We need a small AC servo motor with a holding brake and a built-in absolute encoder. The customer builds pick-and-place modules for a large packaging-machine maker and faces price talks every year, so he wants 10,000 motors a year and a cost that can still come down. Aim for a factory cost of 160 euros. He runs 400 V drives and wants 0.93 N m continuous, 2.7 N m peak, 4500 rpm and 370 W rated. With its 24 V supply off, the brake must hold the continuous torque with no more than 1 degree of play. The encoder needs 18 bits a turn and must know its position over 4096 turns after a power cut, with no battery to change.

It bolts to his aluminium plate, 250 mm square and 10 mm thick, in air up to 40 C. That fixes a 55 mm square flange, four M4 screws on a 63 mm circle, a 47 mm locating recess 5 mm deep, and a 9 mm shaft with a 3 mm key, standing 29.5 mm proud. His belt pulls sideways with 150 N, 20 mm out from the mounting face, plus 50 N along the shaft either way. The bearings should last 20,000 hours at full speed. Everything leaves by one M23 right-angle connector that can be turned through at least 270 degrees. Behind the mounting face there's 200 mm including the connector. The motor may be 65 mm wide and reach 55 mm above the shaft axis; only the connector may swing outside that. Keep it under 2 kg. The line gets hosed down, so IP66, and every part of any metal housing must be earthed. Service people must be able to change the shaft seal and the encoder without pulling the rotor.

We have our own machining, grinding, winding, potting and assembly. Outside, we can call on foundries, forges, extruders, stampers, sinter shops, plastic and rubber moulders, sheet-metal shops, spring makers, platers, painters and board assemblers.

**Design reasoning**

**What the belt and the drive ask for**

At 4500 rpm, 370 W is 0.79 N m, so the full 0.93 N m is needed only at lower speed. The peak is three times that, for short accelerations. The belt sets the bearings, the hose sets the joints, and the 55 mm flange sets the winding space.

**Where the length goes**

The order from the front is flange with fixed bearing, stator and rotor, floating bearing, brake, encoder, connector. The brake could sit between rotor and rear bearing. There its dust would reach the air gap, and servicing it would mean taking off the rear housing and its bearing. Behind the bearing it is open from the rear, and the bearing can sit partly inside the potted coil ends.

A connector on top is the other obvious layout. From a box roof 41 mm above the axis, the elbow would reach about 79 mm, against the 55 mm allowed. On the rear cover it ends 176 mm behind the mounting face, inside the 200 mm.

**Torque from a 50 mm stack**

Twelve tooth coils and eight poles give short end turns. The stator is 50 mm outside, 27 mm in the bore and 50 mm long. The rotor is 26 mm over its sleeve, which leaves 0.5 mm of running gap.

With 0.85 T assumed in the gap, flux per pole is 2 × 0.85 × 50 × 13.5 / 4 = 287 µWb. Four coils of 85 turns in series link 340 × 0.866 × 287 µWb = 0.084 Wb, or 0.72 N m per ampere rms. Continuous torque then takes 1.3 A and peak about 3.8 A, before saturation. At 4500 rpm the winding generates about 195 V between lines, which leaves a 400 V drive good headroom.

A 25 mm stack would need twice the current through rather more than half the wire, so over twice the copper loss. Even the long stack is worked hard: 3 × 1.3² × 8 ohm = 41 W cold, and about 58 W at 130 C. So the stator is shrunk into an aluminium housing and potted in heat-conducting epoxy, and the customer's plate takes part of the heat. A thermistor against the coil ends lets the drive trip.

The magnets lie in two rows stepped by 7.5 degrees, half a cogging period. One rotor sheet serves both rows, because its tongue stands 3.75 degrees off the pole and the rear stack is turned over.

**The belt load on the shaft**

The front bearing is a 6001, held both ways by shoulders and circlips. The rear is a 608, free to slide under a 30 N wave washer. Their centres are 70 mm apart and the belt pulls 27.5 mm ahead of the front one, which therefore carries 150 × 97.5 / 70 = 209 N. With 50 N of thrust and the preload, the equivalent load is about 270 N. Against a 5.1 kN rating that gives (5100 / 270)³ million turns, or 25,000 hours at 4500 rpm.

The shaft is 42CrMo4 with a 10 mm seal track, whose hardening is still to be specified. At the rear edge of that track the bending moment is 150 × 21.2 = 3180 N mm, or 32 MPa. Even tripled for the sharp step there, it stays far below the steel's fatigue limit of over 300 MPa.

**A brake that holds without power**

Six springs of 21 N press an armature against a friction disc, and the disc against a fixed plate. Two faces at 16.25 mm mean radius and friction 0.35 hold 2 × 0.35 × 126 × 0.01625 = 1.4 N m. Friction may fall to 0.23 before 0.93 N m is lost.

Play adds up from three fits. The armature guides have 0.06 mm at 20 mm radius, the square hub 0.05 mm at 6 mm, and the key 0.01 mm at 4 mm, together 0.8 degrees. The air gap is 0.12 mm, set by three ground spacers, so the brake is built and gauged on the bench. There is no wear adjuster. The coil should release until the gap has worn to about 0.28 mm, an estimate to be tested.

**Keeping the encoder's gap**

The housing is aluminium and the shaft steel. Over the 105 mm from the fixed bearing to the encoder they part by about 0.1 mm in 80 K. A disc on the shaft read by a sensor on the housing would see all of that. The encoder therefore has its own pair of small bearings, and a thin spring arm stops its body from turning while allowing 0.6 mm each way. An optical disc gives the angle; a ring magnet and a pulse-wire sensor are to count turns without a battery. That sensor and the chips aren't in the model yet, and must be placed on the board. The centre bolt is non-magnetic stainless, to keep the brake's stray field from the counter.

**Getting the phases past the brake**

The brake is 45 mm across and the round room for it 47.2 mm at the widest. That leaves 1.1 mm a side, less than one 1.2 mm phase wire. The leads therefore rise through a window in the housing into a box on top, plug in there, and run back under a top cover into a gallery above the brake. This costs two covers and two gaskets, but the height stays at 48.1 mm over the top cover's screw.

The connector's wires end in plugs, with slack to hold the cover 40 mm off while they are pushed on.

**Water and earth**

The two housing spigots have O-rings. The foam gaskets under box, top cover and rear cover are squeezed from 1.5 to 1 mm, down to metal stops, so screw torque cannot crush them. Paint is masked on machined faces, and those stops and screw seats earth the castings. The lip seal is pressed in from the front and is picked out the same way.

**Processes at 10,000 a year**

A bought encoder and a bought brake would take too much of 160 euros, so we build both ourselves around bought parts such as the code disc, chips, magnets and small bearings. Flange, rear housing, box and covers are die cast in A380, with 0.4 mm left on most machined faces. Milling these hollow shapes from solid would cost more machine time than the tools cost per piece. The stator housing has one constant section, so it is extruded in 6063 and bored. Each motor has 100 stator sheets, a million a year, which pays for a progressive die. The brake magnet is sintered, because its ring-shaped coil well presses in one stroke.

**Assembly and service**

1. Wind the stator, shrink the housing over it and pot it.
2. Fit the rotor to the flange, guide it into the stator, add the rear housing and draw up four long screws.
3. Plug the phases and close box and top cover.
4. Screw in the gauged brake, slide its keyed hub into the disc, then seat the encoder in the shaft's cone and align it to the poles.
5. Push on the plugs and close the rear cover.

To change the encoder, take off the rear cover, its plugs, the thermistor's plug, the arm's two outer screws, the blanking plug in the encoder's cap and the centre bolt. An M4 screw then jacks the hub out of its cone. The customer's M4 mounting screws lie in the body's corner flutes. The rear block partly covers them, so they need a ball-ended key leaned by about a degree.

**Check against the brief**

- Continuous 0.93 N m and 370 W in 40 C air: to be tested. Heat is the main risk: a heat balance must first add iron loss and the brake coil's 11.5 W to the winding's 58 W.
- Peak 2.7 N m: to be tested, at about 4 A. 4500 rpm on 400 V: met by the 195 V working.
- Brake: 1.4 N m calculated, to be tested on run-in linings. Play: 0.8 degrees at nominal fits, against 1. About 0.02 mm more at the square hub uses that up, so tolerances must be set, then tested at their loose end.
- Encoder, 18 bits and 4096 turns: to be tested, with the stray field and the final sensor chips.
- 150 N and 50 N for 20,000 hours: about 25,000 hours of fatigue life calculated for the front bearing; grease life when hot is to be tested.
- Flange, recess, shaft and key: met, with 55 mm flange, 63 mm circle, 47 mm spigot, 9 mm shaft 29.5 mm proud and 3 mm key. The parts in the recess stand 3.8 mm proud of the mounting face, against 5 mm.
- Length 176 mm, width 56.6 mm, height 48.1 mm above the axis: met, against 200, 65 and 55 mm.
- Connector swing: met, 325 degrees against 270.
- Mass: met on the estimate of 1.7 kg, against 2 kg.
- IP66: to be tested. The seal's sprung lip faces the bearing, where a jet can lift it, so the seal must be turned to face out. Earthing: provided at the castings, the stator housing and the front disc, resistance to be tested. The disc is glued to the flange, so its only metal path is the seal's stainless ring, which presses on it and sits bare in the flange. Paint would break that path and bare carbon steel would rust, so the disc is unpainted stainless steel.
- Seal and encoder change: met; the shaft key, 0.6 mm above the seal track, comes out first.
- 160 euros, and later savings: not costed; parts and labour must be priced before release. Castings, extrusion, sintering and the in-house brake and encoder serve it.

design.py (build123d, millimetres) builds the pieces and their assembly, and ends with product, the parts list, where each made piece names the folder of its shop programs. Its other words: bodies: what moves as one, the first standing still; joins: how the copies of a body hold; joints: a tree, each at 0 in the pose drawn; after: joints that move first; holds_by: the pair that keeps a setting, or hand, or load; stops: copies that meet at the end of a range; springs: their two ends; cables: drawn only; order: each copy with the way it comes from, and how far; show: about six seconds of the product at work; stands: false if it is held, hung or bolted down; mounted: what a wall, door or bench holds; in_place: wound, tied or threaded where it sits; carries: the load of its use; yearly: how many are made in a year; spec: the ratings, loads, sizes and flows of such a product; drives: what moves each axis; tools: tool points with their payload. Part 1 of 3:

FILE: design.py
"""Brushless AC servo motor, 55 mm flange: 0.93 N m, 4500 rpm, 400 V, with holding brake and absolute encoder."""

import functools
import math

from build123d import *


# Pieces on the shaft's axis are drawn with Z along it, rearward from the mounting face, and Y up.
# The terminal box, the top cover and their gaskets are drawn with Y rearward and Z up from the axis.

# ---- Shop allowances
STOCK = 0.4  # on die-cast faces that are machined
DRAFT, CORE_DRAFT, POCKET_DRAFT, CAST_R = 1.5, 2.5, 4, 0.6
GASKET_T, GASKET_GAP = 1.5, 1  # closed-cell foam, free and squeezed; each cover lands on metal stops
SPOT_FACE, SPOT_D = 0.3, 6  # paint is masked on machined faces, so a screw on a spot face bonds its casting to earth
CLEAR = {2: 2.4, 2.5: 2.9, 3: 3.4}  # clearance holes
PITCH = {2: 0.4, 2.5: 0.45, 3: 0.5, 4: 0.7}
CAP_HEADS = {2: (3.8, 1.5), 2.5: (4.5, 2), 3: (5.5, 2.5)}  # ISO 4762: head and key

# ---- Flange, front disc and hub ring
FLANGE, FLANGE_T, FLANGE_R = 55, 7, 4
AXIS_HEIGHT = FLANGE / 2
BOLT_CIRCLE, BOLT_HOLE = 63, 4.5
PILOT_D, PILOT_H = 47, 2
TIE_X, TIE_Y = 24, 15.5
TIE_L, TIE_SHANK, TIE_THREAD = 110, 2.68, 12  # M3 rolled on a thin shank
DOWEL_X, DOWEL_Y, DOWEL_D, DOWEL_DEPTH = 16.5, 24.2, 3, 4.5
INDEX_X, INDEX_Y, INDEX_D = 12.5, 25, 2.5
SLOT_X, SLOT_Y, SLOT_L, SLOT_W, SLOT_DEPTH = -9.5, 25.4, 4.2, 2.2, 3
POCKETS, POCKET_IN, POCKET_OUT, POCKET_FLOOR, POCKET_RIB = 6, 16.4, 21.4, 4.4, 2
SPIGOT_L, SPIGOT_PLAY, SPIGOT_INNER_R = 3.5, 0.03, 22
ORING_CORD, ORING_GROOVE_W, ORING_GROOVE_DEPTH, ORING_LAND = 1, 1.4, 0.8, 1
DISC_D, DISC_T, DISC_HOLE = 46.6, 0.5, 22.3
RING_D, RING_H, RING_MOUTH, RING_SEAT, RING_END = 23.5, 1.3, 15, 22, 3
SEAL_BORE, SEAL_W, SEAL_Z = 10, 3, -2.4  # the seal is pressed into the ring's mouth from the front, and picked out that way
SEAL_STOP_D, SEAL_STOP_T, RING_ROOM = 13.2, 0.8, 19

# ---- Bearings: bore, outside, width
FRONT_BEARING, FRONT_BEARING_Z = (12, 28, 8), 3.5
REAR_BEARING, REAR_BEARING_Z = (8, 22, 7), 74
ENCODER_BEARING, ENCODER_BEARING_Z = (8, 12, 3.5), 112.2
SHIM_BORE, SHIM_T = 10, 0.2  # between the encoder bearings' outer rings: the inner rings stand apart, and are bonded under 5 N of preload
ENCODER_BEARING_STEP = ENCODER_BEARING[2] + SHIM_T
REAR_BEARING_END = REAR_BEARING_Z + REAR_BEARING[2]
FRONT_BOSS_R, FRONT_BOSS_END = 16.6, 14
BORE_CLIP_GROOVE, BORE_CLIP_T = 29.4, 1.2  # DIN 472, 28 mm
FRONT_CLIP_GROOVE, FRONT_CLIP_T = 11.5, 1  # DIN 471, 12 mm
HUB_CLIP_GROOVE, HUB_CLIP_T = 7.6, 0.8  # DIN 471, 8 mm
CLIP_PLAY = 0.1
WAVE_OD, WAVE_ID, WAVE_T, WAVE_H = 21.6, 17.8, 0.3, 1.2

# ---- Stator housing
BODY, BODY_END = 54, 81
FLUTE_Y, FLUTE_X, FLUTE_R, CROWN_X, LOBE_R = 18.5, 18.5, 3.8, 17.2, 2.6
RIB_W, RIB_TOP, RIB_FROM, RIB_TO = 6, 31, 23.5, 65.5  # screw rib under the terminal box
FRONT_BORE = 49
WINDOW_W, WINDOW_L, WINDOW_R, WINDOW_Z = 16, 6.6, 2.2, 73.5  # way out for the stator's leads
GUARD_T, GUARD_PROUD = 0.25, 0.8  # paper collar in that window
PIN_X, PIN_Y, PIN_D, PIN_L, PIN_HOLE = 14.5, -24, 2, 6, 2.1  # a dowel keeps the rear housing's deck level with the box's

# ---- Stator: 12 teeth, 85 turns of 0.335 mm wire on each, potted in epoxy
STATOR_D, STATOR_BORE, SHRINK = 50, 27, 0.08  # still 0.025 tight at 120 C
CORE_Z, CORE_L, SHEET_T = 19, 50, 0.5
CORE_END, SHEETS = CORE_Z + CORE_L, round(CORE_L / SHEET_T)
TEETH, TOOTH_W, SHOE_U, YOKE_U, MOUTH_W, SLOT_R = 12, 3.8, 14.3, 22, 2, 0.4
NOTCH_W, NOTCH_DEPTH, NOTCH_SCREW_Y, NOTCH_SCREW_L = 3.2, 1, 52, 6  # a set screw in the notch keys the stack to the housing
LINER_T, SEPARATOR_T, WEDGE_T, WEDGE_WING = 0.2, 0.5, 0.25, 1.55  # aramid paper: a folded T parts the two phases of a slot and shuts its mouth
INSULATOR_T, INSULATOR_H, INSULATOR_BORE, INSULATOR_D, INSULATOR_WALL = 1.5, 5, 27.6, 48.2, 1.1
COIL_IN, COIL_OUT, NEEDLE_LANE = 14.8, 21.8, 1.5  # the winding needle runs between neighbouring coils; the enamelled wire fills 70 % of the rest
TAIL_U, TAIL_T, TAIL_D, TAIL_HOLE, TAIL_PROUD = 18.3, 1.9, 0.5, 0.7, 0.4  # the two ends of each coil
STAR_Z, STAR_T, STAR_D, STAR_BORE = CORE_END + INSULATOR_H, 1, 47.8, 28.8
LEAD_R, LEAD_ANGLES, LEAD_HOLE = 21.3, (84.5, 96, 107.5), 1
CRIMP_W, CRIMP_L, CRIMP_PIN = 1.4, 2, 1.4  # right-angle terminals turn the phase leads out toward the window
SENSOR_R, SENSOR_ANGLE, SENSOR_D, SENSOR_L, SENSOR_Z, SENSOR_NOTCH = 17.5, 75, 2.4, 6, CORE_END + 3, 3  # it lies against two coil ends
RESIN_BORE, RESIN_FRONT, RESIN_END = 28, 13.2, 77.2

# ---- Shaft and rotor
SHAFT_D, SHAFT_TIP, TIP_CHAMFER, FLARE_Z, TRACK_Z, JOURNAL_Z = 9, -29.5, 0.6, -7, -4, 1.2
KEY_W, KEY_L, KEY_DEPTH, KEY_Z, KEY_ANGLE = 3, 14, 1.9, -20.5, 130  # DIN 6885 A
TIP_THREAD = 9  # M3, depth
COLLAR_D, SEAT_D, NECK_D, SHAFT_END = 16, 13, 10.5, 110
BEARING_GRIP, ROTOR_GRIP, SLIP = 0.008, 0.04, 0.03  # k5, a press fit, a sliding fit
CONE_D, CONE_L, CONE_TAPER, CONE_THREAD = 6.5, 4, 1 / 3, 9
POLES, ROTOR_FLATS, ROTOR_D, SLEEVE_T = 8, 20.6, 26, 0.2
TONGUE_W, TONGUE_DEPTH, TONGUE_PLAY = 3, 1, 0.1  # each rotor sheet has a tongue in a groove of the shaft
SKEW = 180 / math.lcm(TEETH, POLES)  # half a cogging period between the two rows: the tongue stands off its pole, and the rear stack is turned over
MAGNET_W, MAGNET_L, MAGNET_CROWN, BOND = 8, 25, 10, 0.05  # crown and skew leave 0.02 N m of cogging, peak to peak
BALANCE_D, BALANCE_T, BALANCE_EDGE = 25.4, 3, 0.3

# ---- Rear housing
BLOCK_Z, BLOCK_END, BLOCK_DRAFT, ROOM_DRAFT, BLOCK_BLEND = 83.8, 110.5, 1, 1.8, 1.2  # the die parts behind the blend of the front edge
BLOCK_HALF = [(18, -27.5, 4), (21.8, -24.2, 3), (21.8, -21, 1.5), (24, -19.3, 1.5), (28.3, -19.1, 3.2),
              (28.3, 19.1, 3.2), (24, 19.3, 2), (18.9, 24.2, 2), (18.9, 35.4, 3), (10.5, 39.4, 2)]  # x, y, radius
COLLAR_STEP, NOSE_W, DECK = 0.4, 20.4, 38.5  # the top cover lies on the deck
ROOM_R, GALLERY_X, GALLERY_Y, GALLERY_TOP_X, GALLERY_TOP = 23.6, 16.3, 28.2, 10.8, 35.8
WALL_Z, WALL_END, WALL_HOLE = 80.7, 84, 15.5
ROOM_FLOOR, BRAKE_SEAT_PLAY = WALL_END + 2, 0.15  # a turned recess centres the brake and takes its heat
REAR_BOSS_R, REAR_BOSS_Z, BRAKE_BOSS_D, BRAKE_BOSS_Z = 13.3, 73.6, 5.8, 78
COVER_EARS = [(15, 32.4, 25), (16.8, -23.2, -50)]  # x, y, and the angle at which the gasket is notched
COVER_SCREWS = [(side * x, y) for x, y, _ in COVER_EARS for side in (-1, 1)]
COVER_THREAD, LUG_THREAD, LUG_PAD_D = 8, 6, 5.6
COVER_STOP_D, COVER_SEAT_D, COVER_SEAT_DEPTH = 5, 5.2, 0.8  # four stops in counterbores place the cover and bond it
HATCH_W, HATCH_FROM, HATCH_TO, HATCH_FLOOR = 14.6, 89.1, 100.4, 34.5
LINK_X, LINK_Y, LINK_Z = -5, 27, 101  # the power socket in the gallery
SHELF_X, SHELF_Y, SHELF_Z, SHELF_THREAD = -13.2, 24.4, 104, 5.5  # its screw

# ---- Rear cover and connector
COVER_Z, COVER_T, COVER_WALL, HEAD_ROOM = BLOCK_END + GASKET_GAP, 2.2, 2.1, 2.95
CAP_R, CAP_DRAFT, CAP_END = 24.8, 12, 132.7
CHUTE_W, CHUTE_TOP, CHUTE_R, CHUTE_DRAFT, CHUTE_SLOPE = 23.2, 37.4, 4.5, 6, 20
PAD, PAD_END, PAD_T, BIGHT_ROOM = 26, 138, 2.4, 22  # the room behind the pad holds the wires' slack
SOCKET_X, SOCKET_Y, SOCKET_HOLE, SOCKET_PITCH = -4, -3, 17, 19.8
SOCKET_BOSS_D, SOCKET_THREAD = 5.6, 4.5  # blind holes, so that no water follows the screws in
SOCKET_BORE, SOCKET_GASKET_T, SOCKET_GAP = 2.7, 1, 0.8
SOCKET_FLANGE, SOCKET_FLANGE_T, SOCKET_D, SOCKET_NECK, SOCKET_THROAT = 25.7, 3.5, 23, 9, 6  # M23 x 1
ELBOW_D, ELBOW_H, ELBOW_REACH, SWIVEL_D, SWIVEL_L = 23, 25, 39.9, 19, 5
SWIVEL_ARC, STOP_R, STOP_D, STOP_H = 325, 7, 3, 2

# ---- Terminal box and top cover
BOX_BASE, BOX_TOP, BOX_W, BOX_FROM, BOX_TO, BOX_R, BOX_EDGE = BODY / 2 + GASKET_GAP, 41.2, 27.4, 14.6, 52, 2.6, 1.8
BAND_FROM, BAND_STEP, BOX_LIP, BOX_LIP_H = 43, 0.5, 1.1, 1.1
DUCT_W, DUCT_TO, BUTTRESS_Y, BUTTRESS_L, BUTTRESS_W = 20.6, BODY_END - 0.2, 59, 6, 24.4
BOX_WALL, BOX_ROOF = 2, 2.2
STUD_Y, STUD_FLATS, STUD_HEX_H, STUD_STEM, STUD_SHANK = 33.5, 8, 1.8, 3.5, 15
STUD_NECK_D, STUD_NECK_L = 2.3, 1  # thread undercut: a thin nut clamps a lug and its toothed washer, or the lug alone
STUD_Z, STUD_SPOT_D, STUD_SEAT_D = BOX_TOP - SPOT_FACE, 9.6, 5.4  # its bare seat, and that of the O-ring under its head
PORT_X, PORT_Y = -3.5, 47  # leak-test port
PILLAR_D, DUCT_SCREW_Y, EARTH_Y, EARTH_ANGLE, PLUG_SCREW_Y = 6.4, 62, 42.5, 55, 26.5
OUTLET_W, OUTLET_FROM, OUTLET_TO = 15, 66.5, 76.8
LID_BASE, LID_EAVE, LID_TOP, LID_W, LID_FROM, LID_TO = DECK + GASKET_GAP, 43.5, 47.3, 19.8, 49.5, 103
LID_EDGE, LID_TAIL_R, SKIRT_FROM, SKIRT_STEP_Y, SKIRT_W, LID_ROOM_W = 1, 3.4, 52.4, 77, 18.6, 14.8
LID_SCREW, LID_BOSS_D, LID_BOSS_END = (5.4, 56), 5.8, 34.5
LID_SEAT_D, LID_SEAT_DEPTH = 5, 0.6
LID_STOP_D, LID_LAND, POST_W, POST_FROM = 4.4, 2, 4.6, 87.3  # the two stops of the top cover
BRIDGE_W, BRIDGE_TO, BRIDGE_T = 14.2, POST_FROM - 0.5, 1.2  # the top cover presses the gasket over the seam of box and rear housing through it
PEG_X, PEG_Y, PEG_D, PEG_L, PEG_HOLE = 4.5, 84.6, 2, 3, 2.2
LUG_Y, LUG_T, LUG_W, LUG_HOLE_Z, LUG_END = 89.5, 3, 6.6, 31.5, 28.2
PLUG_X, PLUG_Y, PLUG_SIDE, PLUG_PITCH, PLUG_SOCKET_L, PLUG_L, PLUG_LUG_T = -7.4, 25, 6.9, 3, 12, 7, 1.5

# ---- Brake: 6 springs of 21 N on two faces at 16 mm hold 1.4 N m at the lining's 0.35
# It is built and gauged as a unit. Hot, at 21.6 V, the coil pulls 230 N at a gap of 0.15, and lifts the springs until the gap has worn to 0.28.
BRAKE_D, BRAKE_BORE, BRAKE_L, BRAKE_CIRCLE, AIR_GAP = 45, 14, 16, 40, 0.12  # spacers, armature and disc are finished to give the gap within 0.03
ARMATURE_T, PLATE_T, PLATE_BORE, FRICTION_D, FRICTION_IN, FRICTION_T, FRICTION_RELIEF = 2.8, 2.8, 22, 35, 30, 4, 0.3
POLE_Z = WALL_END + BRAKE_L
ARMATURE_Z = POLE_Z + AIR_GAP
FRICTION_Z = ARMATURE_Z + ARMATURE_T
PLATE_Z = FRICTION_Z + FRICTION_T
BRAKE_END = PLATE_Z + PLATE_T
WELL_IN, WELL_OUT, WELL_DEPTH, OUTFALL_W, OUTFALL_ANGLE = 12, 17.5, 13, 3, 75
BRAKE_SCREW_ANGLES, SPACER_ANGLES, SPRING_ANGLES = range(30, 360, 120), range(90, 360, 120), range(0, 360, 60)
BRAKE_SCREW_HOLE, BRAKE_NOTCH_W = 2.7, 5.2  # the mounting screws go in through notches in plate and armature
SPRING_D, SPRING_WIRE, SPRING_COILS, SPRING_FREE, SPRING_HOLE, SPRING_DEPTH = 3.2, 0.6, 14, 16.1, 3.4, 12
SPACER_D, SPACER_BORE, SPACER_L, SPACER_FOOT, SPACER_THREAD = 4.5, 2.2, PLATE_Z - POLE_Z, 1.2, 7.5
GUIDE_PLAY, HUB_PLAY, KEY_PLAY = 0.06, 0.05, 0.01  # together 0.8 degrees of backlash
HUB_Z, HUB_NOSE_D, HUB_NOSE_L, HUB_L, HUB_FLATS, HUB_R, HUB_EDGE, HUB_SPACER_D = 95.5, 12.6, 8, 12, 14, 1, 0.3, 11
HUB_KEY_DEPTH, HUB_KEY_Z, HUB_KEYWAY = 1.2, 101, 5  # DIN 6885 A
PARALLEL_KEY_B = 2  # width
PARALLEL_KEY_H = 2  # height
PARALLEL_KEY_L = 8  # length over the round ends
PARALLEL_KEY_CHAMFER = 0.2  # chamfer of the long edges
PLATE_FLAT, BRAKE_PLUG_W = 22.2, 4.6

# ---- Encoder
ARM_T, ARM_RISE, ARM_ANGLE, ARM_BEND_R, ARM_D, ARM_BORE = 0.25, 2.75, 60, 1, 27, 16.6
FLEX_R, FLEX_W, FLEX_ARC, FLEX_DEPTH = 12.9, 10, 108, 0.9  # the arm lies on two pads, and gives 0.6 each way; every face from flange to brake plate is machined
WING_W, WING_FOOT, WING_END, WING_SCREW_X, ARM_SCREW_Y, ARM_THREAD = 9, 17.3, 22.8, 20.5, 10.8, 4.5
ENCODER_Z = BRAKE_END + ARM_RISE + ARM_T
ENCODER_FLOOR, TABLE_Z, SPINDLE_END, BOARD_Z = (ENCODER_BEARING_Z + height for height in (7.6, 8.2, 11, 12))
ENCODER_D, ENCODER_ROOM, ENCODER_RIM = 35, 25.6, 6.5
ENCODER_BOSS_D, ENCODER_LIP, ENCODER_LIP_D = 15, 0.8, 10.6
BACK_OFF, SPINDLE_SHOULDER_D, TABLE_D, TABLE_T = 4, 9.4, 16, 1  # the hub is tapped M4 right through: with the M3 bolt out, an M4 screw jacks it out of the cone
CODE_D, CODE_T, COUNT_D, COUNT_T = 24, 0.7, 12, 1
BOARD_T, BOARD_BORE, BOARD_CIRCLE, BOARD_HOLE = 1, 7, 29.6, 2.2
BOARD_SCREW_ANGLES, RELIEF_W, RELIEF_ARC, RELIEF_DEPTH = (30, 150, 270), 6, 74, 0.6  # the board stands on three posts
HOOD_WALL, HOOD_SKIRT, HOOD_LEDGE, HOOD_H, HOOD_HOLE, HOOD_PLAY = 0.9, 2.5, 0.45, 4.2, 6, 0.1  # the bonded cap keeps brake dust and wires out
HEADER_L, HEADER_H, HEADER_PLUG_L = 4.25, 2.9, 2  # top entry, on the land pattern of JST SH
HEADER_Y, DATA_X, DATA_W, NTC_X, NTC_W = 12.6, -1.5, 5, 4.9, 4  # the encoder floats, so its plugs stand clear of the rear cover's chute
BOARD_END = BOARD_Z + BOARD_T
HEADER_MOUTH = BOARD_END + HEADER_L

TAG_T, TAG_L, TAG_BARREL, LOCK_T = 0.7, 9, 2.8, 0.5  # earth terminal
WIRE_D, THIN_D, PAIR_D, SLEEVED_D = 1.2, 0.9, 0.6, 1  # 0.5 mm2 phases and earth, 0.25 mm2 brake, 0.08 mm2 data, and the same in a PTFE sleeve


# ---- Shared outlines

def polar(radius, angle):
    return radius * math.cos(math.radians(angle)), radius * math.sin(math.radians(angle))


def lean(height, angle):
    """How far a drafted wall moves over that height."""
    return height * math.tan(math.radians(angle))


def four(x, y):
    return [(x, y), (-x, y), (-x, -y), (x, -y)]


def both_sides(half):
    return half + [(-x, y, r) for x, y, r in reversed(half)]


def outline(corners, plane=Plane.XY):
    """A polygon through corners (x, y, radius)."""
    with BuildSketch(plane) as sketch:
        Polygon(*[corner[:2] for corner in corners], align=None)
        for x, y, radius in corners:
            if radius:
                fillet(sketch.vertices().sort_by_distance((x, y, 0))[0], radius)
    return sketch.sketch


def section(*points):
    """Half a section (radius, z) of a round piece."""
    with BuildSketch(Plane.XZ) as sketch:
        Polygon(*points, align=None)
    return sketch.sketch


def panel(width, start, end, radius, z):
    """A rounded rectangle, centred across X, from start to end along Y."""
    with BuildSketch(Plane.XY.offset(z)) as sketch:
        with Locations((0, (start + end) / 2)):
            RectangleRounded(width, end - start, radius)
    return sketch.sketch


def drafted(sketch, height, angle, rounding=0.0):
    """The sketch extruded along Z; its walls lean in by the draft angle as they leave the sketch, and its far edges may be rounded."""
    way = math.copysign(1, height)
    with BuildPart() as part:
        for face in sketch.faces():
            prism = extrude(face, abs(height), dir=(0, 0, way), mode=Mode.PRIVATE).solid()
            add(prism.draft(prism.faces().filter_by(Plane.XY, reverse=True), Plane(face.center(), z_dir=(0, 0, way)), angle))
        if rounding:
            fillet(part.edges().group_by(Axis.Z)[-1 if height > 0 else 0], rounding)
    return part.part


def ring(outside, bore, length):
    with BuildPart() as part:
        with BuildSketch():
            Circle(outside / 2)
            Circle(bore / 2, mode=Mode.SUBTRACT)
        extrude(amount=length)
    return part.part


def drill_depth(size, thread):
    """Depth of the tap drill under a thread of that length."""
    return thread + 2 * PITCH[size]


def tapped(size, thread):
    """A blind tapped hole from z = 0 downward: the thread, and the tap drill's run-on."""
    core, depth = (size - PITCH[size]) / 2, drill_depth(size, thread)
    with BuildPart() as hole:
        revolve(section((0, 0), (size / 2, 0), (size / 2, -thread), (core, -thread), (core, -depth), (0, -depth)), Axis.Z)
    return hole.part


def spigot_line(bore, face, way):
    """Radius and z along a spigot with its O-ring groove, from the shoulder to the tip."""
    r, floor = (bore - SPIGOT_PLAY) / 2, bore / 2 - ORING_GROOVE_DEPTH
    steps = [(r, 0), (r, ORING_LAND), (floor, ORING_LAND), (floor, ORING_LAND + ORING_GROOVE_W),
             (r, ORING_LAND + ORING_GROOVE_W), (r, SPIGOT_L - 0.4), (r - 0.4, SPIGOT_L)]
    return [(radius, face + way * along) for radius, along in steps]


# ---- Front end

@functools.cache
def flange_casting():
    nose, back, tip, end = -PILOT_H - STOCK, FLANGE_T + STOCK, FLANGE_T + SPIGOT_L + STOCK, FRONT_BOSS_END + STOCK
    seat, bore, shoulder = RING_SEAT / 2 - STOCK, FRONT_BEARING[1] / 2 - STOCK, FRONT_BEARING_Z + STOCK
    pilot, spigot = PILOT_D / 2 + STOCK, FRONT_BORE / 2 + STOCK
    with BuildPart() as part:
        add(drafted(panel(FLANGE, -FLANGE / 2, FLANGE / 2, FLANGE_R, -STOCK), back + STOCK, DRAFT + 0.5))
        revolve(section((0, nose), (pilot, nose), (pilot + 0.15, -STOCK), (0, -STOCK)), Axis.Z)
        revolve(section((SPIGOT_INNER_R - 0.3, back), (spigot + 0.15, back), (spigot, tip), (SPIGOT_INNER_R, tip)), Axis.Z)
        revolve(section((0, back), (FRONT_BOSS_R + 1.1, back), (FRONT_BOSS_R + 0.3, back + 0.8), (FRONT_BOSS_R, end), (0, end)), Axis.Z)
        revolve(section((0, nose), (seat, nose), (seat - 0.3, -STOCK), (seat, shoulder), (bore - 0.5, shoulder), (bore, end), (0, end)),
                Axis.Z, mode=Mode.SUBTRACT)
        with BuildSketch(Plane.XY.offset(nose), mode=Mode.PRIVATE) as pockets:  # cored between ribs, behind the front disc
            Circle(POCKET_OUT)
            Circle(POCKET_IN, mode=Mode.SUBTRACT)
            with PolarLocations(POCKET_OUT, POCKETS):
                Rectangle(POCKET_OUT, POCKET_RIB, mode=Mode.SUBTRACT)
            fillet(pockets.vertices(), 1.5)
        add(drafted(pockets.sketch, POCKET_FLOOR - nose, POCKET_DRAFT, CAST_R), mode=Mode.SUBTRACT)
    return part.part


def flange_bore_line():
    """From the rear mouth of the bearing seat to the front face."""
    r, seat = FRONT_BEARING[1] / 2, RING_SEAT / 2
    return [(r + 0.3, FRONT_BOSS_END), (r, FRONT_BOSS_END - 0.3), (r, FRONT_BEARING_Z), (seat, FRONT_BEARING_Z),
            (seat, -PILOT_H + 0.3), (seat + 0.3, -PILOT_H)]


def make_flange():
    far, groove = FLANGE, FRONT_BEARING_Z + FRONT_BEARING[2]
    with BuildPart() as part:
        add(flange_casting())
        revolve(section((0, -5), (0, -PILOT_H), (PILOT_D / 2 - 0.2, -PILOT_H), (PILOT_D / 2, 0.2 - PILOT_H), (PILOT_D / 2, 0), (far, 0), (far, -5)),
                Axis.Z, mode=Mode.SUBTRACT)
        revolve(section((far, FLANGE_T), *spigot_line(FRONT_BORE, FLANGE_T, 1), (20, FLANGE_T + SPIGOT_L), (20, FRONT_BOSS_END),
                        *flange_bore_line(), (0, -PILOT_H), (0, 20), (far, 20)), Axis.Z, mode=Mode.SUBTRACT)
        with BuildSketch(Plane.XY.offset(groove)):
            Circle(BORE_CLIP_GROOVE / 2)
        extrude(amount=BORE_CLIP_T + CLIP_PLAY, mode=Mode.SUBTRACT)
        with BuildSketch():
            with PolarLocations(BOLT_CIRCLE / 2, 4, start_angle=45):
                Circle(BOLT_HOLE / 2)
            with Locations(*four(TIE_X, TIE_Y)):
                Circle(3 / 2)
        extrude(amount=FLANGE_T, mode=Mode.SUBTRACT)
        with BuildSketch():
            with Locations(*four(DOWEL_X, DOWEL_Y)):
                Circle(DOWEL_D / 2)
            with Locations(*INDEX_HOLES):
                Circle(INDEX_D / 2)
        extrude(amount=DOWEL_DEPTH, mode=Mode.SUBTRACT)
        with BuildSketch():
            with Locations((SLOT_X, SLOT_Y)):
                SlotOverall(SLOT_L, SLOT_W)
        extrude(amount=SLOT_DEPTH, mode=Mode.SUBTRACT)
    return part.part


INDEX_HOLES = [(INDEX_X, INDEX_Y), (INDEX_X, -INDEX_Y), (-INDEX_X, -INDEX_Y)]  # the slot takes the fourth place


def make_front_disc():
    return ring(DISC_D, DISC_HOLE, DISC_T)


RING_UNDER = -PILOT_H - DISC_T
RING_FRONT = RING_UNDER - RING_H


def hub_ring_outside():
    seat = (RING_SEAT + ROTOR_GRIP) / 2
    return [(seat - 0.3, RING_END), (seat, RING_END - 0.8), (seat, RING_UNDER), (RING_D / 2, RING_UNDER),
            (RING_D / 2, RING_FRONT + 0.3), (RING_D / 2 - 0.3, RING_FRONT)]


def hub_ring_inside():
    """From the room for the circlip, past the seal's stop, to the mouth."""
    stop, mouth = SEAL_Z + SEAL_W, RING_MOUTH / 2
    return [(RING_ROOM / 2, RING_END), (RING_ROOM / 2, stop + SEAL_STOP_T), (SEAL_STOP_D / 2, stop + SEAL_STOP_T), (SEAL_STOP_D / 2, stop),
            (mouth, stop), (mouth, RING_FRONT + 0.7), (mouth + 0.3, RING_FRONT)]


def make_hub_ring():
    with BuildPart() as part:
        revolve(section(*hub_ring_outside(), *reversed(hub_ring_inside())), Axis.Z)
    return part.part


# ---- Stator housing

def body_corners(grow=0.0, rib=()):
    """The fluted square of the body; the flutes clear the heads of the mounting bolts."""
    side = BODY / 2 + grow
    upper = [(side, FLUTE_Y + grow, LOBE_R + grow), (FLUTE_X + grow, FLUTE_Y + grow, FLUTE_R - grow), (CROWN_X + grow, side, LOBE_R + grow)]
    lower = [(x, -y, r) for x, y, r in reversed(upper)]
    return both_sides(lower + upper + list(rib))


def rib_corners(stock=0.0):
    """The rib's top is milled, and so stays bare for the earth terminal and the box's pillars."""
    return [(RIB_W / 2, BODY / 2, 0), (RIB_W / 2, RIB_TOP + stock, stock)]


def housing_bore_line():
    """From the rear mouth, past the stator's shoulder, to the front mouth."""
    r, front = STATOR_D / 2, FRONT_BORE / 2
    return [(r + 0.3, BODY_END), (r, BODY_END - 0.8), (r, CORE_Z), (front, CORE_Z), (front, FLANGE_T + 0.8), (front + 0.3, FLANGE_T)]


RIB_SCREWS = (PLUG_SCREW_Y, STUD_Y, EARTH_Y, NOTCH_SCREW_Y, DUCT_SCREW_Y)


def make_stator_housing():
    top = Plane.XZ.offset(-RIB_TOP)
    with BuildPart() as part:
        extrude(outline(body_corners(rib=rib_corners()), Plane.XY.offset(FLANGE_T)), BODY_END - FLANGE_T)
        revolve(section((0, BODY_END), *housing_bore_line(), (0, FLANGE_T)), Axis.Z, mode=Mode.SUBTRACT)
        with BuildSketch():
            with Locations(*four(TIE_X, TIE_Y)):
                Circle(CLEAR[3] / 2)
        extrude(amount=BODY_END, mode=Mode.SUBTRACT)
        with BuildSketch(top):  # the rib is milled away where the gasket lies
            Rectangle(2 * RIB_W, 2 * RIB_FROM)
            with Locations((0, BODY_END)):
                Rectangle(2 * RIB_W, 2 * (BODY_END - RIB_TO))
        extrude(amount=RIB_TOP - BODY / 2, mode=Mode.SUBTRACT)
        with BuildSketch(top):
            with Locations((0, WINDOW_Z)):
                RectangleRounded(WINDOW_W, WINDOW_L, WINDOW_R)
            with Locations(*[(0, z) for z in RIB_SCREWS]):
                Circle(3 / 2)
        extrude(amount=10, mode=Mode.SUBTRACT)
        with Locations((PIN_X, PIN_Y, BODY_END)):
            Hole(PIN_HOLE / 2, PIN_L / 2 + 1)
    return part.part


def make_lead_guard():
    """Keeps the stator's leads off the edges of their window."""
    with BuildPart() as part:
        with BuildSketch():
            RectangleRounded(WINDOW_W, WINDOW_L, WINDOW_R)
            offset(amount=-GUARD_T, mode=Mode.SUBTRACT)
        extrude(amount=(BODY - STATOR_D) / 2 + GUARD_PROUD)
    return part.part


def make_tie_screw():
    """Draws rear housing, stator housing and flange together; its head is that of ISO 4762."""
    with BuildPart() as part:
        add(make_cap_screw(3, TIE_L))
        with Locations((0, 0, TIE_THREAD - TIE_L)):
            add(ring(4, TIE_SHANK, TIE_L - TIE_THREAD), mode=Mode.SUBTRACT)
    return part.part


# ---- Stator

HALF_PITCH = 180 / TEETH


def slot_corners():
    """A slot about the X axis, between parallel-sided teeth."""
    def beside_tooth(u):
        return tuple(Vector(u, -TOOTH_W / 2).rotate(Axis.Z, HALF_PITCH))[:2]

    (ax, ay), (bx, by), slant = beside_tooth(SHOE_U), beside_tooth(YOKE_U), math.cos(math.radians(HALF_PITCH))
    return [(SHOE_U / slant, 0, 0), (ax, -ay, SLOT_R), (bx, -by, SLOT_R), (YOKE_U / slant, 0, SLOT_R), (bx, by, SLOT_R), (ax, ay, SLOT_R)]


def slots():
    with BuildSketch() as sketch:
        with PolarLocations(0, TEETH, start_angle=HALF_PITCH):
            add(outline(slot_corners()))
        with PolarLocations(SHOE_U, TEETH, start_angle=HALF_PITCH):
            Rectangle(4, MOUTH_W)
    return sketch.sketch


def make_stator_lamination():
    with BuildPart() as part:
        with BuildSketch():
            Circle((STATOR_D + SHRINK) / 2)
            Circle(STATOR_BORE / 2, mode=Mode.SUBTRACT)
            add(slots(), mode=Mode.SUBTRACT)
            with Locations((0, STATOR_D / 2)):
                RectangleRounded(NOTCH_W, 2 * NOTCH_DEPTH, SLOT_R, mode=Mode.SUBTRACT)
        extrude(amount=SHEET_T)
    return part.part


def make_slot_liner():
    with BuildPart() as part:
        with BuildSketch():
            add(outline(slot_corners()))
            offset(amount=-LINER_T, mode=Mode.SUBTRACT)
            with Locations((SHOE_U, 0)):
                Rectangle(4, MOUTH_W, mode=Mode.SUBTRACT)
        extrude(amount=CORE_L + 2 * INSULATOR_T)
    return part.part


def make_phase_separator():
    """Pushed into the needle's lane after winding; its wings lie under both tooth shoes and lap the liner."""
    slant = math.cos(math.radians(HALF_PITCH))
    apex = (SHOE_U + LINER_T) / slant
    with BuildPart() as part:
        with BuildSketch():
            with Locations(Location((apex, 0), HALF_PITCH)):
                Rectangle(WEDGE_T, WEDGE_WING, align=(Align.MIN, Align.MIN))
            mirror(about=Plane.XZ)
            with Locations((apex, 0)):
                Rectangle((YOKE_U - SHOE_U) / slant - 3 * LINER_T, SEPARATOR_T, align=(Align.MIN, Align.CENTER))
        extrude(amount=CORE_L + 2 * INSULATOR_T)
    return part.part


def make_end_insulator():
    outer, guard = INSULATOR_D / 2, COIL_IN - INSULATOR_BORE / 2 - 0.05
    inner, slope = outer - INSULATOR_WALL, lean(INSULATOR_H, 0.6)
    with BuildPart() as part:
        with BuildSketch():
            Circle(outer - INSULATOR_WALL / 2)
            Circle(INSULATOR_BORE / 2, mode=Mode.SUBTRACT)
            add(slots(), mode=Mode.SUBTRACT)
        extrude(amount=INSULATOR_T)
        revolve(section((inner, 0), (outer, 0), (outer - slope, INSULATOR_H), (inner + slope, INSULATOR_H)), Axis.Z)
        with BuildSketch(Plane.XY.offset(INSULATOR_T), mode=Mode.PRIVATE) as guards:  # guards keep the end turns out of the bore
            with PolarLocations(COIL_IN - guard / 2, TEETH):
                Rectangle(guard, TOOTH_W - 0.2)
        add(drafted(guards.sketch, INSULATOR_H - INSULATOR_T - 1, 0.6))
        with BuildSketch(Plane.XY.offset(INSULATOR_H), mode=Mode.PRIVATE) as notch:  # for the thermistor
            with Locations(Location(polar(outer, SENSOR_ANGLE), SENSOR_ANGLE)):
                Rectangle(3 * INSULATOR_WALL, SENSOR_NOTCH)
        add(drafted(notch.sketch, INSULATOR_T - INSULATOR_H, 1), mode=Mode.SUBTRACT)
    return part.part


def make_coil():
    """Wound on the tooth that points along X; the middle of the core is at z = 0."""
    core_w, core_l = TOOTH_W + 2 * LINER_T, CORE_L + 2 * INSULATOR_T
    with BuildPart() as part:
        for u in (COIL_IN, COIL_OUT):
            build = lean(u, HALF_PITCH) - NEEDLE_LANE / 2 / math.cos(math.radians(HALF_PITCH)) - core_w / 2
            with BuildSketch(Plane.YZ.offset(u)):
                RectangleRounded(core_w + 2 * build, core_l + 2 * build, build + 0.5)
        loft()
        with BuildSketch(Plane.YZ):
            Rectangle(core_w, core_l)
        extrude(amount=YOKE_U, mode=Mode.SUBTRACT)
        with BuildSketch(Plane.XY.offset(core_l / 2 + 1)):
            with Locations((TAIL_U, TAIL_T), (TAIL_U, -TAIL_T)):
                Circle(TAIL_D / 2)
        extrude(amount=INSULATOR_H - INSULATOR_T - 1 + STAR_T + TAIL_PROUD)
    return part.part


def tail_place(tooth, side):
    return tuple(Vector(TAIL_U, side * TAIL_T).rotate(Axis.Z, tooth * 360 / TEETH))[:2]


TAIL_PLACES = [tail_place(tooth, side) for tooth in range(TEETH) for side in (-1, 1)]
LEAD_PLACES = [polar(LEAD_R, a) for a in LEAD_ANGLES]


def make_star_board():
    with BuildPart() as part:
        with BuildSketch():
            Circle(STAR_D / 2)
            Circle(STAR_BORE / 2, mode=Mode.SUBTRACT)
            with Locations(*TAIL_PLACES):
                Circle(TAIL_HOLE / 2, mode=Mode.SUBTRACT)
            with Locations(*LEAD_PLACES):
                Circle(LEAD_HOLE / 2, mode=Mode.SUBTRACT)
        extrude(amount=STAR_T)
    return part.part


def make_lead_terminal():
    """Its pin is soldered into the star board; its crimp barrel lies on the board, along Y."""
    with BuildPart() as part:
        with Locations((0, -CRIMP_W / 2)):
            Box(CRIMP_W, CRIMP_W / 2 + CRIMP_L, CRIMP_W, align=(Align.CENTER, Align.MIN, Align.MIN))
        Cylinder(LEAD_HOLE / 2 - 0.1, CRIMP_PIN, align=(Align.CENTER, Align.CENTER, Align.MAX))
    return part.part


def make_thermistor():
    """In a double cap of aramid paper and polyester film, to which the resin bonds; its tip is at z = 0."""
    with BuildPart() as part:
        Cylinder(SENSOR_D / 2, SENSOR_L, align=(Align.CENTER, Align.CENTER, Align.MIN))
        fillet(part.edges().sort_by(Axis.Z)[0], 0.8)
    return part.part


SENSOR_PLANE = Plane((*polar(SENSOR_R, SENSOR_ANGLE), SENSOR_Z), x_dir=(0, 0, 1), z_dir=(*polar(1, SENSOR_ANGLE), 0))
COIL_CLEAR_R = COIL_OUT + 0.8


def make_front_potting():
    """Poured round a mandrel. The same resin fills the slots and the room between the turns."""
    wall, foot, boss = FRONT_BORE / 2, CORE_Z - INSULATOR_T, FRONT_BOSS_END + 0.4
    with BuildPart() as part:
        revolve(section((wall, foot), (wall, RESIN_FRONT), (FRONT_BOSS_R + 1.4, RESIN_FRONT), (FRONT_BOSS_R + 0.8, boss), (COIL_IN + 0.2, boss),
                        (COIL_IN + 0.2, foot - 1.2), (COIL_CLEAR_R, foot - 3.2), (COIL_CLEAR_R, foot)), Axis.Z)
        with Locations(Location((0, 0, CORE_Z), (180, 0, 0))):
            add(make_end_insulator(), mode=Mode.SUBTRACT)
    return part.part


def make_rear_potting():
    """Buries the star board, its solder joints and terminals, and the thermistor."""
    wall, foot, board = STATOR_D / 2, CORE_END + INSULATOR_T, STAR_Z + STAR_T
    with BuildPart() as part:
        revolve(section((wall, foot), (wall, RESIN_END), (RESIN_BORE / 2, RESIN_END), (RESIN_BORE / 2, board), (STAR_D / 2, board),
                        (STAR_D / 2, STAR_Z), (COIL_CLEAR_R, STAR_Z), (COIL_CLEAR_R, foot)), Axis.Z)
        with Locations((0, 0, CORE_END)):
            add(make_end_insulator(), mode=Mode.SUBTRACT)
        with BuildSketch(Plane.XY.offset(board)):
            with Locations(*TAIL_PLACES):
                Circle(TAIL_HOLE / 2)
        extrude(amount=TAIL_PROUD, mode=Mode.SUBTRACT)
        with Locations(*[(x, y - CRIMP_W / 2, board) for x, y in LEAD_PLACES]):
            Box(CRIMP_W, wall - COIL_IN, CRIMP_W, align=(Align.CENTER, Align.MIN, Align.MIN), mode=Mode.SUBTRACT)
        with BuildSketch(SENSOR_PLANE):
            Circle(SENSOR_D / 2 + BOND)
        extrude(amount=wall - COIL_IN, mode=Mode.SUBTRACT)
    return part.part


# ---- Shaft and rotor

def shaft_front_line():
    """From the tip to the collar."""
    r, journal, collar = SHAFT_D / 2, (FRONT_BEARING[0] + BEARING_GRIP) / 2, FRONT_BEARING_Z + FRONT_BEARING[2]
    return [(r - TIP_CHAMFER, SHAFT_TIP), (r, SHAFT_TIP + TIP_CHAMFER), (r, FLARE_Z), (SEAL_BORE / 2, TRACK_Z), (SEAL_BORE / 2, JOURNAL_Z),
            (journal - 0.3, JOURNAL_Z), (journal, JOURNAL_Z + 0.3), (journal, collar), (COLLAR_D / 2, collar)]


def shaft_rear_line():
    """From the encoder's end to the collar."""
    tail, journal, seat = (REAR_BEARING[0] - SLIP) / 2, (REAR_BEARING[0] + BEARING_GRIP) / 2, (SEAT_D + ROTOR_GRIP) / 2
    seat_end, collar = CORE_END + BALANCE_T + 0.8, CORE_Z - BALANCE_T
    return [(tail - 0.3, SHAFT_END), (tail, SHAFT_END - 0.3), (tail, REAR_BEARING_END), (journal, REAR_BEARING_END), (journal, REAR_BEARING_Z),
            (NECK_D / 2, REAR_BEARING_Z), (NECK_D / 2, seat_end), (seat - 0.3, seat_end), (seat, seat_end - 0.8), (seat, collar), (COLLAR_D / 2, collar)]


def cone_r(z):
    return (CONE_D - (SHAFT_END - z) * CONE_TAPER) / 2


SHAFT_GROOVES = [(FRONT_CLIP_GROOVE, FRONT_BEARING_Z - FRONT_CLIP_T - CLIP_PLAY, FRONT_CLIP_T + CLIP_PLAY),
                 (HUB_CLIP_GROOVE, HUB_Z + HUB_L, HUB_CLIP_T + CLIP_PLAY)]  # diameter, z, width
KEYWAYS = [(SHAFT_D / 2 - KEY_DEPTH, KEY_Z, KEY_L, KEY_W), (REAR_BEARING[0] / 2 - HUB_KEY_DEPTH, HUB_KEY_Z, PARALLEL_KEY_L, PARALLEL_KEY_B),
           (SEAT_D / 2 - TONGUE_DEPTH, (CORE_Z + CORE_END) / 2 + 2, CORE_L + 8, TONGUE_W)]  # floor, z, length, width


def make_shaft():
    floor = SHAFT_END - CONE_L
    with BuildPart() as part:
        revolve(section((0, SHAFT_TIP), *shaft_front_line(), *reversed(shaft_rear_line()), (CONE_D / 2, SHAFT_END), (cone_r(floor), floor), (0, floor)), Axis.Z)
        for diameter, z, width in SHAFT_GROOVES:
            with BuildSketch(Plane.XY.offset(z)):
                Circle(COLLAR_D / 2)
                Circle(diameter / 2, mode=Mode.SUBTRACT)
            extrude(amount=width, mode=Mode.SUBTRACT)
        for x, z, length, width in KEYWAYS:
            with BuildSketch(Plane.YZ.offset(x)):
                with Locations((0, z)):
                    SlotOverall(length, width, rotation=90)
            extrude(amount=width, mode=Mode.SUBTRACT)
        with Locations(Location((0, 0, SHAFT_TIP), (180, 0, 0))):
            add(tapped(3, TIP_THREAD), mode=Mode.SUBTRACT)
        with Locations((0, 0, floor)):
            add(tapped(3, CONE_THREAD), mode=Mode.SUBTRACT)
    return part.part


def rotor_corners():
    return [(*polar(ROTOR_FLATS / 2 / math.cos(math.pi / POLES), (k + 0.5) * 360 / POLES + SKEW / 2), 0.5) for k in range(POLES)]


def make_rotor_lamination():
    with BuildPart() as part:
        with BuildSketch():
            add(outline(rotor_corners()))
            Circle(SEAT_D / 2, mode=Mode.SUBTRACT)
            with Locations((SEAT_D / 2, 0)):
                RectangleRounded(2 * (TONGUE_DEPTH - TONGUE_PLAY), TONGUE_W - TONGUE_PLAY, 0.3)
        extrude(amount=SHEET_T)
    return part.part


def make_magnet():
    with BuildPart() as part:
        with BuildSketch():
            with Locations((ROTOR_D / 2 - SLEEVE_T - BOND - MAGNET_CROWN, 0)):
                Circle(MAGNET_CROWN)
            with Locations((ROTOR_FLATS / 2, 0)):
                Rectangle(ROTOR_D, MAGNET_W, align=(Align.MIN, Align.CENTER), mode=Mode.INTERSECT)
        extrude(amount=MAGNET_L)
    return part.part


def make_magnet_sleeve():
    return ring(ROTOR_D, ROTOR_D - 2 * SLEEVE_T, CORE_L - 0.6)


def make_balance_ring():
    with BuildPart() as part:
        add(ring(BALANCE_D, SEAT_D, BALANCE_T))
        chamfer(part.edges().filter_by(GeomType.CIRCLE).group_by(Axis.Z)[0], BALANCE_EDGE)
    return part.part


# ---- Rear housing and cover

def block_outline(z):
    """The outside of the rear block where its draft has brought it at z."""
    with BuildSketch(Plane.XY.offset(z)) as sketch:
        add(outline(both_sides(BLOCK_HALF)))
        if z > BLOCK_Z:
            offset(amount=-lean(z - BLOCK_Z, BLOCK_DRAFT))
    return sketch.sketch


def room_outline(z):
    """The mouth of the room for brake and encoder, with the gallery for the wires above it."""
    gallery = [(GALLERY_X, 0, 0), (GALLERY_X, GALLERY_Y, 2), (GALLERY_TOP_X, GALLERY_Y, 2.6), (GALLERY_TOP_X, GALLERY_TOP, 2),
               (-GALLERY_TOP_X, GALLERY_TOP, 2), (-GALLERY_TOP_X, 0, 0)]
    with BuildSketch(Plane.XY.offset(z)) as sketch:
        Circle(ROOM_R)
        add(outline(gallery))
        fillet(sketch.vertices().filter_by_position(Axis.Y, 10, ROOM_R), 2)
    return sketch.sketch


def shelf_outline(z):
    """The mouth of the recess beside the gallery, on whose floor the power socket is screwed."""
    with BuildSketch(Plane.XY.offset(z)) as sketch:
        with Locations((-GALLERY_X, GALLERY_Y)):
            RectangleRounded(GALLERY_X, GALLERY_X, 2, align=(Align.MIN, Align.MAX))
    return sketch.sketch


@functools.cache
def rear_housing_casting():
    face, tip, nose = BODY_END - STOCK, BODY_END - SPIGOT_L - STOCK, REAR_BOSS_Z - STOCK
    spigot, inner, bore = STATOR_D / 2 + STOCK, SPIGOT_INNER_R + 0.5, REAR_BEARING[1] / 2 - STOCK
    floor, seat = REAR_BEARING_END + WAVE_H - STOCK, BRAKE_D / 2 - STOCK
    with BuildPart() as part:
        add(drafted(block_outline(BLOCK_Z), BLOCK_END - BLOCK_Z, BLOCK_DRAFT))
        add(drafted(block_outline(BLOCK_Z), -BLOCK_BLEND, CORE_DRAFT, BLOCK_BLEND))
        with BuildSketch(Plane.XY.offset(BLOCK_Z), mode=Mode.PRIVATE) as collar:  # the collar that meets the body, and the nose that meets the box
            add(outline(body_corners(COLLAR_STEP)))
            with Locations((0, BODY / 2)):
                Rectangle(NOSE_W, 2 * (DECK + STOCK - BODY / 2))
        add(drafted(collar.sketch, face - BLOCK_Z, CORE_DRAFT))
        revolve(section((0, face), (0, tip), (spigot, tip), (spigot + 0.15, face)), Axis.Z)
        revolve(section((REAR_BOSS_R, tip), (inner, tip), (inner - 0.4, WALL_Z), (REAR_BOSS_R, WALL_Z)), Axis.Z, mode=Mode.SUBTRACT)
        revolve(section((0, nose), (REAR_BOSS_R, nose), (REAR_BOSS_R + 0.4, WALL_Z - 0.8), (REAR_BOSS_R + 1.2, WALL_Z), (0, WALL_Z)), Axis.Z)
        with BuildSketch(Plane.XY.offset(WALL_Z), mode=Mode.PRIVATE) as bosses:  # for the brake's screws
            with Locations(*[Location(polar(BRAKE_CIRCLE / 2 + 0.5, a), a) for a in BRAKE_SCREW_ANGLES]):
                SlotOverall(BRAKE_BOSS_D + 1, BRAKE_BOSS_D)
        add(drafted(bosses.sketch, BRAKE_BOSS_Z - WALL_Z, POCKET_DRAFT))
        add(drafted(room_outline(BLOCK_END), ROOM_FLOOR - BLOCK_END, ROOM_DRAFT, CAST_R), mode=Mode.SUBTRACT)
        add(drafted(shelf_outline(BLOCK_END), SHELF_Z - BLOCK_END, POCKET_DRAFT), mode=Mode.SUBTRACT)
        with BuildSketch(Plane.XY.offset(ROOM_FLOOR), mode=Mode.PRIVATE) as boss:  # boss for the top cover's lug, with a pad to be faced
            with Locations((0, LUG_HOLE_Z + 1.5)):
                SlotOverall(LUG_W + 3.4, LUG_W + 0.4, rotation=90)
        add(drafted(boss.sketch, LUG_Y - 2 * STOCK - ROOM_FLOOR, POCKET_DRAFT))
        with Locations((0, LUG_HOLE_Z, LUG_Y - 2 * STOCK)):
            Cone(LUG_PAD_D / 2 + 0.15, LUG_PAD_D / 2, 3 * STOCK, align=(Align.CENTER, Align.CENTER, Align.MIN))
        revolve(section((0, nose), (bore, nose), (bore - 0.5, floor), (WALL_HOLE / 2 + 0.15, floor), (WALL_HOLE / 2, BLOCK_Z), (WALL_HOLE / 2 + 0.15, WALL_END + STOCK),
                        (seat - 0.15, WALL_END + STOCK), (seat, ROOM_FLOOR), (0, ROOM_FLOOR)), Axis.Z, mode=Mode.SUBTRACT)
    return part.part


def rear_bore_line():
    r, floor = REAR_BEARING[1] / 2 + 0.01, REAR_BEARING_END + WAVE_H
    return [(r + 0.3, REAR_BOSS_Z), (r, REAR_BOSS_Z + 0.3), (r, floor), (WALL_HOLE / 2 - 0.5, floor)]


def brake_seat_line():
    r = (BRAKE_D + BRAKE_SEAT_PLAY) / 2
    return [(r + 0.2, ROOM_FLOOR + 1), (r + 0.2, ROOM_FLOOR - 0.1), (r, ROOM_FLOOR - 0.5), (r, WALL_END), (WALL_HOLE / 2 - 0.5, WALL_END)]


PEGS = [(side * PEG_X, PEG_Y) for side in (-1, 1)]

def make_rear_housing():
    far, deck = FLANGE, Plane.XZ.offset(-DECK)
    with BuildPart() as part:
        add(rear_housing_casting())
        revolve(section((far, BODY_END), *spigot_line(STATOR_D, BODY_END, -1), (20, BODY_END - SPIGOT_L), (20, REAR_BOSS_Z), *rear_bore_line(),
                        (0, rear_bore_line()[-1][1]), (0, 70), (far, 70)), Axis.Z, mode=Mode.SUBTRACT)
        revolve(section(*brake_seat_line(), (0, WALL_END), (0, ROOM_FLOOR + 1)), Axis.Z, mode=Mode.SUBTRACT)
        with BuildSketch(deck):
            Rectangle(far, 2 * CAP_END)
        extrude(amount=-2, mode=Mode.SUBTRACT)
        with BuildSketch(deck):
            with Locations((0, (HATCH_FROM + HATCH_TO) / 2)):
                RectangleRounded(HATCH_W, HATCH_TO - HATCH_FROM, 2.2)
        extrude(amount=DECK - HATCH_FLOOR, mode=Mode.SUBTRACT)
        with BuildSketch(deck):
            with Locations(*PEGS):
                Circle(PEG_HOLE / 2)
        extrude(amount=PEG_L, mode=Mode.SUBTRACT)
        with BuildSketch(Plane.XY.offset(BLOCK_END)):
            with Locations(*four(TIE_X, TIE_Y)):
                Circle(CLEAR[3] / 2)
            with Locations(*[polar(BRAKE_CIRCLE / 2, a) for a in BRAKE_SCREW_ANGLES]):
                Circle(2.5 / 2)
        extrude(amount=REAR_BOSS_Z - BLOCK_END, mode=Mode.SUBTRACT)
        with Locations(*[(x, y, BLOCK_END) for x, y in COVER_SCREWS]):
            add(tapped(3, COVER_THREAD), mode=Mode.SUBTRACT)
            Hole(COVER_SEAT_D / 2, COVER_SEAT_DEPTH)
        with Locations((0, LUG_HOLE_Z, LUG_Y)):
            add(tapped(3, LUG_THREAD), mode=Mode.SUBTRACT)
            Cylinder(SPOT_D / 2, STOCK, align=(Align.CENTER, Align.CENTER, Align.MIN), mode=Mode.SUBTRACT)
        with Locations((SHELF_X, SHELF_Y, SHELF_Z)):
            add(tapped(2.5, SHELF_THREAD), mode=Mode.SUBTRACT)
        with Locations((PIN_X, PIN_Y, BODY_END)):
            Hole(PIN_D / 2, PIN_L / 2 + 1)
    return part.part


def cover_outline(z):
    """The rear block's end, cut back to the deck and round the heads of the tie screws."""
    with BuildSketch(Plane.XY.offset(z)) as sketch:
        add(block_outline(BLOCK_END).moved(Pos(0, 0, -BLOCK_END)))
        with Locations((0, DECK)):
            Rectangle(FLANGE, 4, align=(Align.CENTER, Align.MIN), mode=Mode.SUBTRACT)
        for x, y in four(TIE_X, TIE_Y):
            with Locations((x + math.copysign(5, x), y + math.copysign(0.6, y))):
                RectangleRounded(10 + 2 * HEAD_ROOM, 1.2 + 2 * HEAD_ROOM, HEAD_ROOM, mode=Mode.SUBTRACT)
    return sketch.sketch


def make_rear_gasket():
    with BuildPart() as part:
        with BuildSketch():
            add(cover_outline(0))
            add([room_outline(0), shelf_outline(0)], mode=Mode.SUBTRACT)
            for x, y, angle in COVER_EARS:
                with Locations(Location((x, y), angle), Location((-x, y), 180 - angle)):
                    SlotCenterPoint((2, 0), (0, 0), COVER_STOP_D + 0.2, mode=Mode.SUBTRACT)
        extrude(amount=GASKET_T)
    return part.part


COVER_BACK = COVER_Z + COVER_T


def cover_drum(start, wall):
    """The cone over the encoder, from start to its end, less that wall."""
    with BuildSketch(Plane.XY.offset(start)) as foot:
        Circle(CAP_R - wall - lean(start - COVER_BACK, CAP_DRAFT))
    return drafted(foot.sketch, CAP_END - wall - start, CAP_DRAFT, CAST_R if wall else 1.5)


def cover_chute(start, wall):
    """The chute in which the wires pass from the gallery to the connector, less that wall."""
    with BuildPart() as part:
        for z in (start, PAD_END - wall - 0.3):
            with BuildSketch(Plane.XY.offset(z)):
                RectangleRounded(CHUTE_W - 2 * (wall + lean(z - COVER_BACK, CHUTE_DRAFT)), CHUTE_TOP - wall - lean(z - COVER_BACK, CHUTE_SLOPE),
                                 CHUTE_R - wall, align=(Align.CENTER, Align.MIN))
        loft()
        fillet(part.edges().group_by(Axis.Z)[-1], CAST_R if wall else 1.5)
    return part.part


SOCKET_SCREWS = [(x + SOCKET_X, y + SOCKET_Y) for x, y in four(SOCKET_PITCH / 2, SOCKET_PITCH / 2)]
COVER_STOP_Z = BLOCK_END - COVER_SEAT_DEPTH


@functools.cache
def rear_cover_casting():
    ceiling, pad_ceiling = CAP_END - COVER_WALL, PAD_END - PAD_T
    with BuildPart() as part:
        add(drafted(cover_outline(COVER_Z), COVER_T, CORE_DRAFT + 0.5))
        add([cover_drum(COVER_BACK, 0), cover_chute(COVER_BACK, 0)])
        fillet(part.faces().filter_by(Plane.XY).sort_by(Axis.Z)[1].inner_wires()[0].edges(), CAST_R)
        with BuildSketch(Plane.XY.offset(COVER_BACK), mode=Mode.PRIVATE) as pad:
            spread = lean(PAD_END - COVER_BACK, DRAFT)
            with Locations((SOCKET_X, SOCKET_Y)):
                RectangleRounded(PAD + 2 * spread, PAD + 2 * spread, 3.5 + spread)
        add(drafted(pad.sketch, PAD_END - COVER_BACK, DRAFT))
        add([cover_drum(COVER_Z, COVER_WALL), cover_chute(COVER_Z, COVER_WALL)], mode=Mode.SUBTRACT)
        with BuildSketch(Plane.XY.offset(pad_ceiling), mode=Mode.PRIVATE) as boss:  # for the connector's screw that stands over the chute
            with Locations(SOCKET_SCREWS[0]):
                SlotCenterPoint((1, 0), (0, 0), SOCKET_BOSS_D)
        add(drafted(boss.sketch, ceiling + 0.3 - pad_ceiling, POCKET_DRAFT))
        with Locations((SOCKET_X, SOCKET_Y)):
            add(cover_throat(ceiling), mode=Mode.SUBTRACT)
        with BuildSketch(Plane.XY.offset(COVER_Z), mode=Mode.PRIVATE) as stops:
            with Locations(*COVER_SCREWS):
                Circle(COVER_STOP_D / 2)
        add(drafted(stops.sketch, COVER_STOP_Z - STOCK - COVER_Z, POCKET_DRAFT + 1))
    return part.part


def cover_throat(start, grow=0.0):
    """The room for the wires' slack, and the hole to the connector."""
    room, hole, ceiling = BIGHT_ROOM / 2 + grow, SOCKET_HOLE / 2 + grow, PAD_END - PAD_T + grow
    with BuildPart() as part:
        revolve(section((0, start), (room + 0.2, start), (room - 0.2, ceiling), (hole + 0.25, ceiling), (hole, PAD_END), (0, PAD_END)), Axis.Z)
    return part.part


def make_rear_cover():
    with BuildPart() as part:
        add(rear_cover_casting())
        with Locations(*[(x, y, COVER_BACK) for x, y in COVER_SCREWS]):
            CounterBoreHole(CLEAR[3] / 2, SPOT_D / 2, SPOT_FACE, COVER_BACK - COVER_STOP_Z)
        with BuildSketch(Plane.XY.offset(COVER_STOP_Z)):  # the stops are faced
            with Locations(*COVER_SCREWS):
                Circle(SPOT_D / 2)
        extrude(amount=-STOCK, mode=Mode.SUBTRACT)
        with Locations(*[(x, y, PAD_END) for x, y in SOCKET_SCREWS]):
            add(tapped(2.5, SOCKET_THREAD), mode=Mode.SUBTRACT)
    return part.part


# ---- Terminal box and top cover

def box_foot(z):
    with BuildSketch(Plane.XY.offset(z)) as sketch:
        half = BOX_W / 2 + BOX_LIP
        add(outline(both_sides([(half, BOX_FROM - BOX_LIP, BOX_R + BOX_LIP), (half, BOX_TO + BOX_LIP, 2), (BUTTRESS_W / 2 + 0.5, BOX_TO + BOX_LIP + 2, 2),
                                (BUTTRESS_W / 2 + 0.5, BUTTRESS_Y + BUTTRESS_L / 2 + 1, 2), (DUCT_W / 2 + BOX_LIP, BUTTRESS_Y + BUTTRESS_L, 2), (DUCT_W / 2 + BOX_LIP, DUCT_TO, 1)])))
    return sketch.sketch


def box_rooms(z):
    """The mouths of the plug's room and of the duct behind it."""
    return (panel(BOX_W - 2 * BOX_WALL, BOX_FROM + BOX_WALL, BOX_TO - BOX_WALL, 1.5, z),
            panel(DUCT_W - 2 * BOX_WALL, BAND_FROM, DUCT_TO - BOX_WALL, 1.5, z))


@functools.cache
def terminal_box_casting():
    ceiling, duct_ceiling = BOX_TOP - BOX_ROOF, DECK - BOX_ROOF
    with BuildPart() as part:
        add(drafted(panel(BOX_W, BOX_FROM, BOX_TO - 2, BOX_R, BOX_BASE), BOX_TOP - BOX_BASE, DRAFT, BOX_EDGE))
        add(drafted(panel(BOX_W + 2 * BAND_STEP, BAND_FROM, BOX_TO, 1.9, BOX_BASE), BOX_TOP + BAND_STEP - BOX_BASE, DRAFT, 1.2))  # the band at its rear
        add(drafted(panel(DUCT_W, BAND_FROM + 2, DUCT_TO - 0.1, 1.5, BOX_BASE), DECK - BOX_BASE, DRAFT))
        add(drafted(panel(BUTTRESS_W, BUTTRESS_Y - BUTTRESS_L / 2, BUTTRESS_Y + BUTTRESS_L / 2, 2, BOX_BASE), DECK - BOX_BASE, POCKET_DRAFT))
        add(drafted(box_foot(BOX_BASE), BOX_LIP_H, POCKET_DRAFT))
        for mouth, top in zip(box_rooms(BOX_BASE), (ceiling, duct_ceiling)):
            add(drafted(mouth, top - BOX_BASE, CORE_DRAFT + 0.3, CAST_R), mode=Mode.SUBTRACT)
        for x, y, diameter, bottom, top in ((0, STUD_Y, PILLAR_D, RIB_TOP - STOCK, ceiling), (0, DUCT_SCREW_Y, PILLAR_D, RIB_TOP - STOCK, duct_ceiling),
                                            (*LID_SCREW, LID_BOSS_D, LID_BOSS_END, duct_ceiling)):
            with Locations((x, y, bottom)):
                Cone(diameter / 2, diameter / 2 + lean(top - bottom, CORE_DRAFT), top - bottom, align=(Align.CENTER, Align.CENTER, Align.MIN))
        add(drafted(panel(OUTLET_W, OUTLET_FROM, OUTLET_TO, 1.5, duct_ceiling - CAST_R), BOX_ROOF + CAST_R, POCKET_DRAFT + 2), mode=Mode.SUBTRACT)
    return part.part
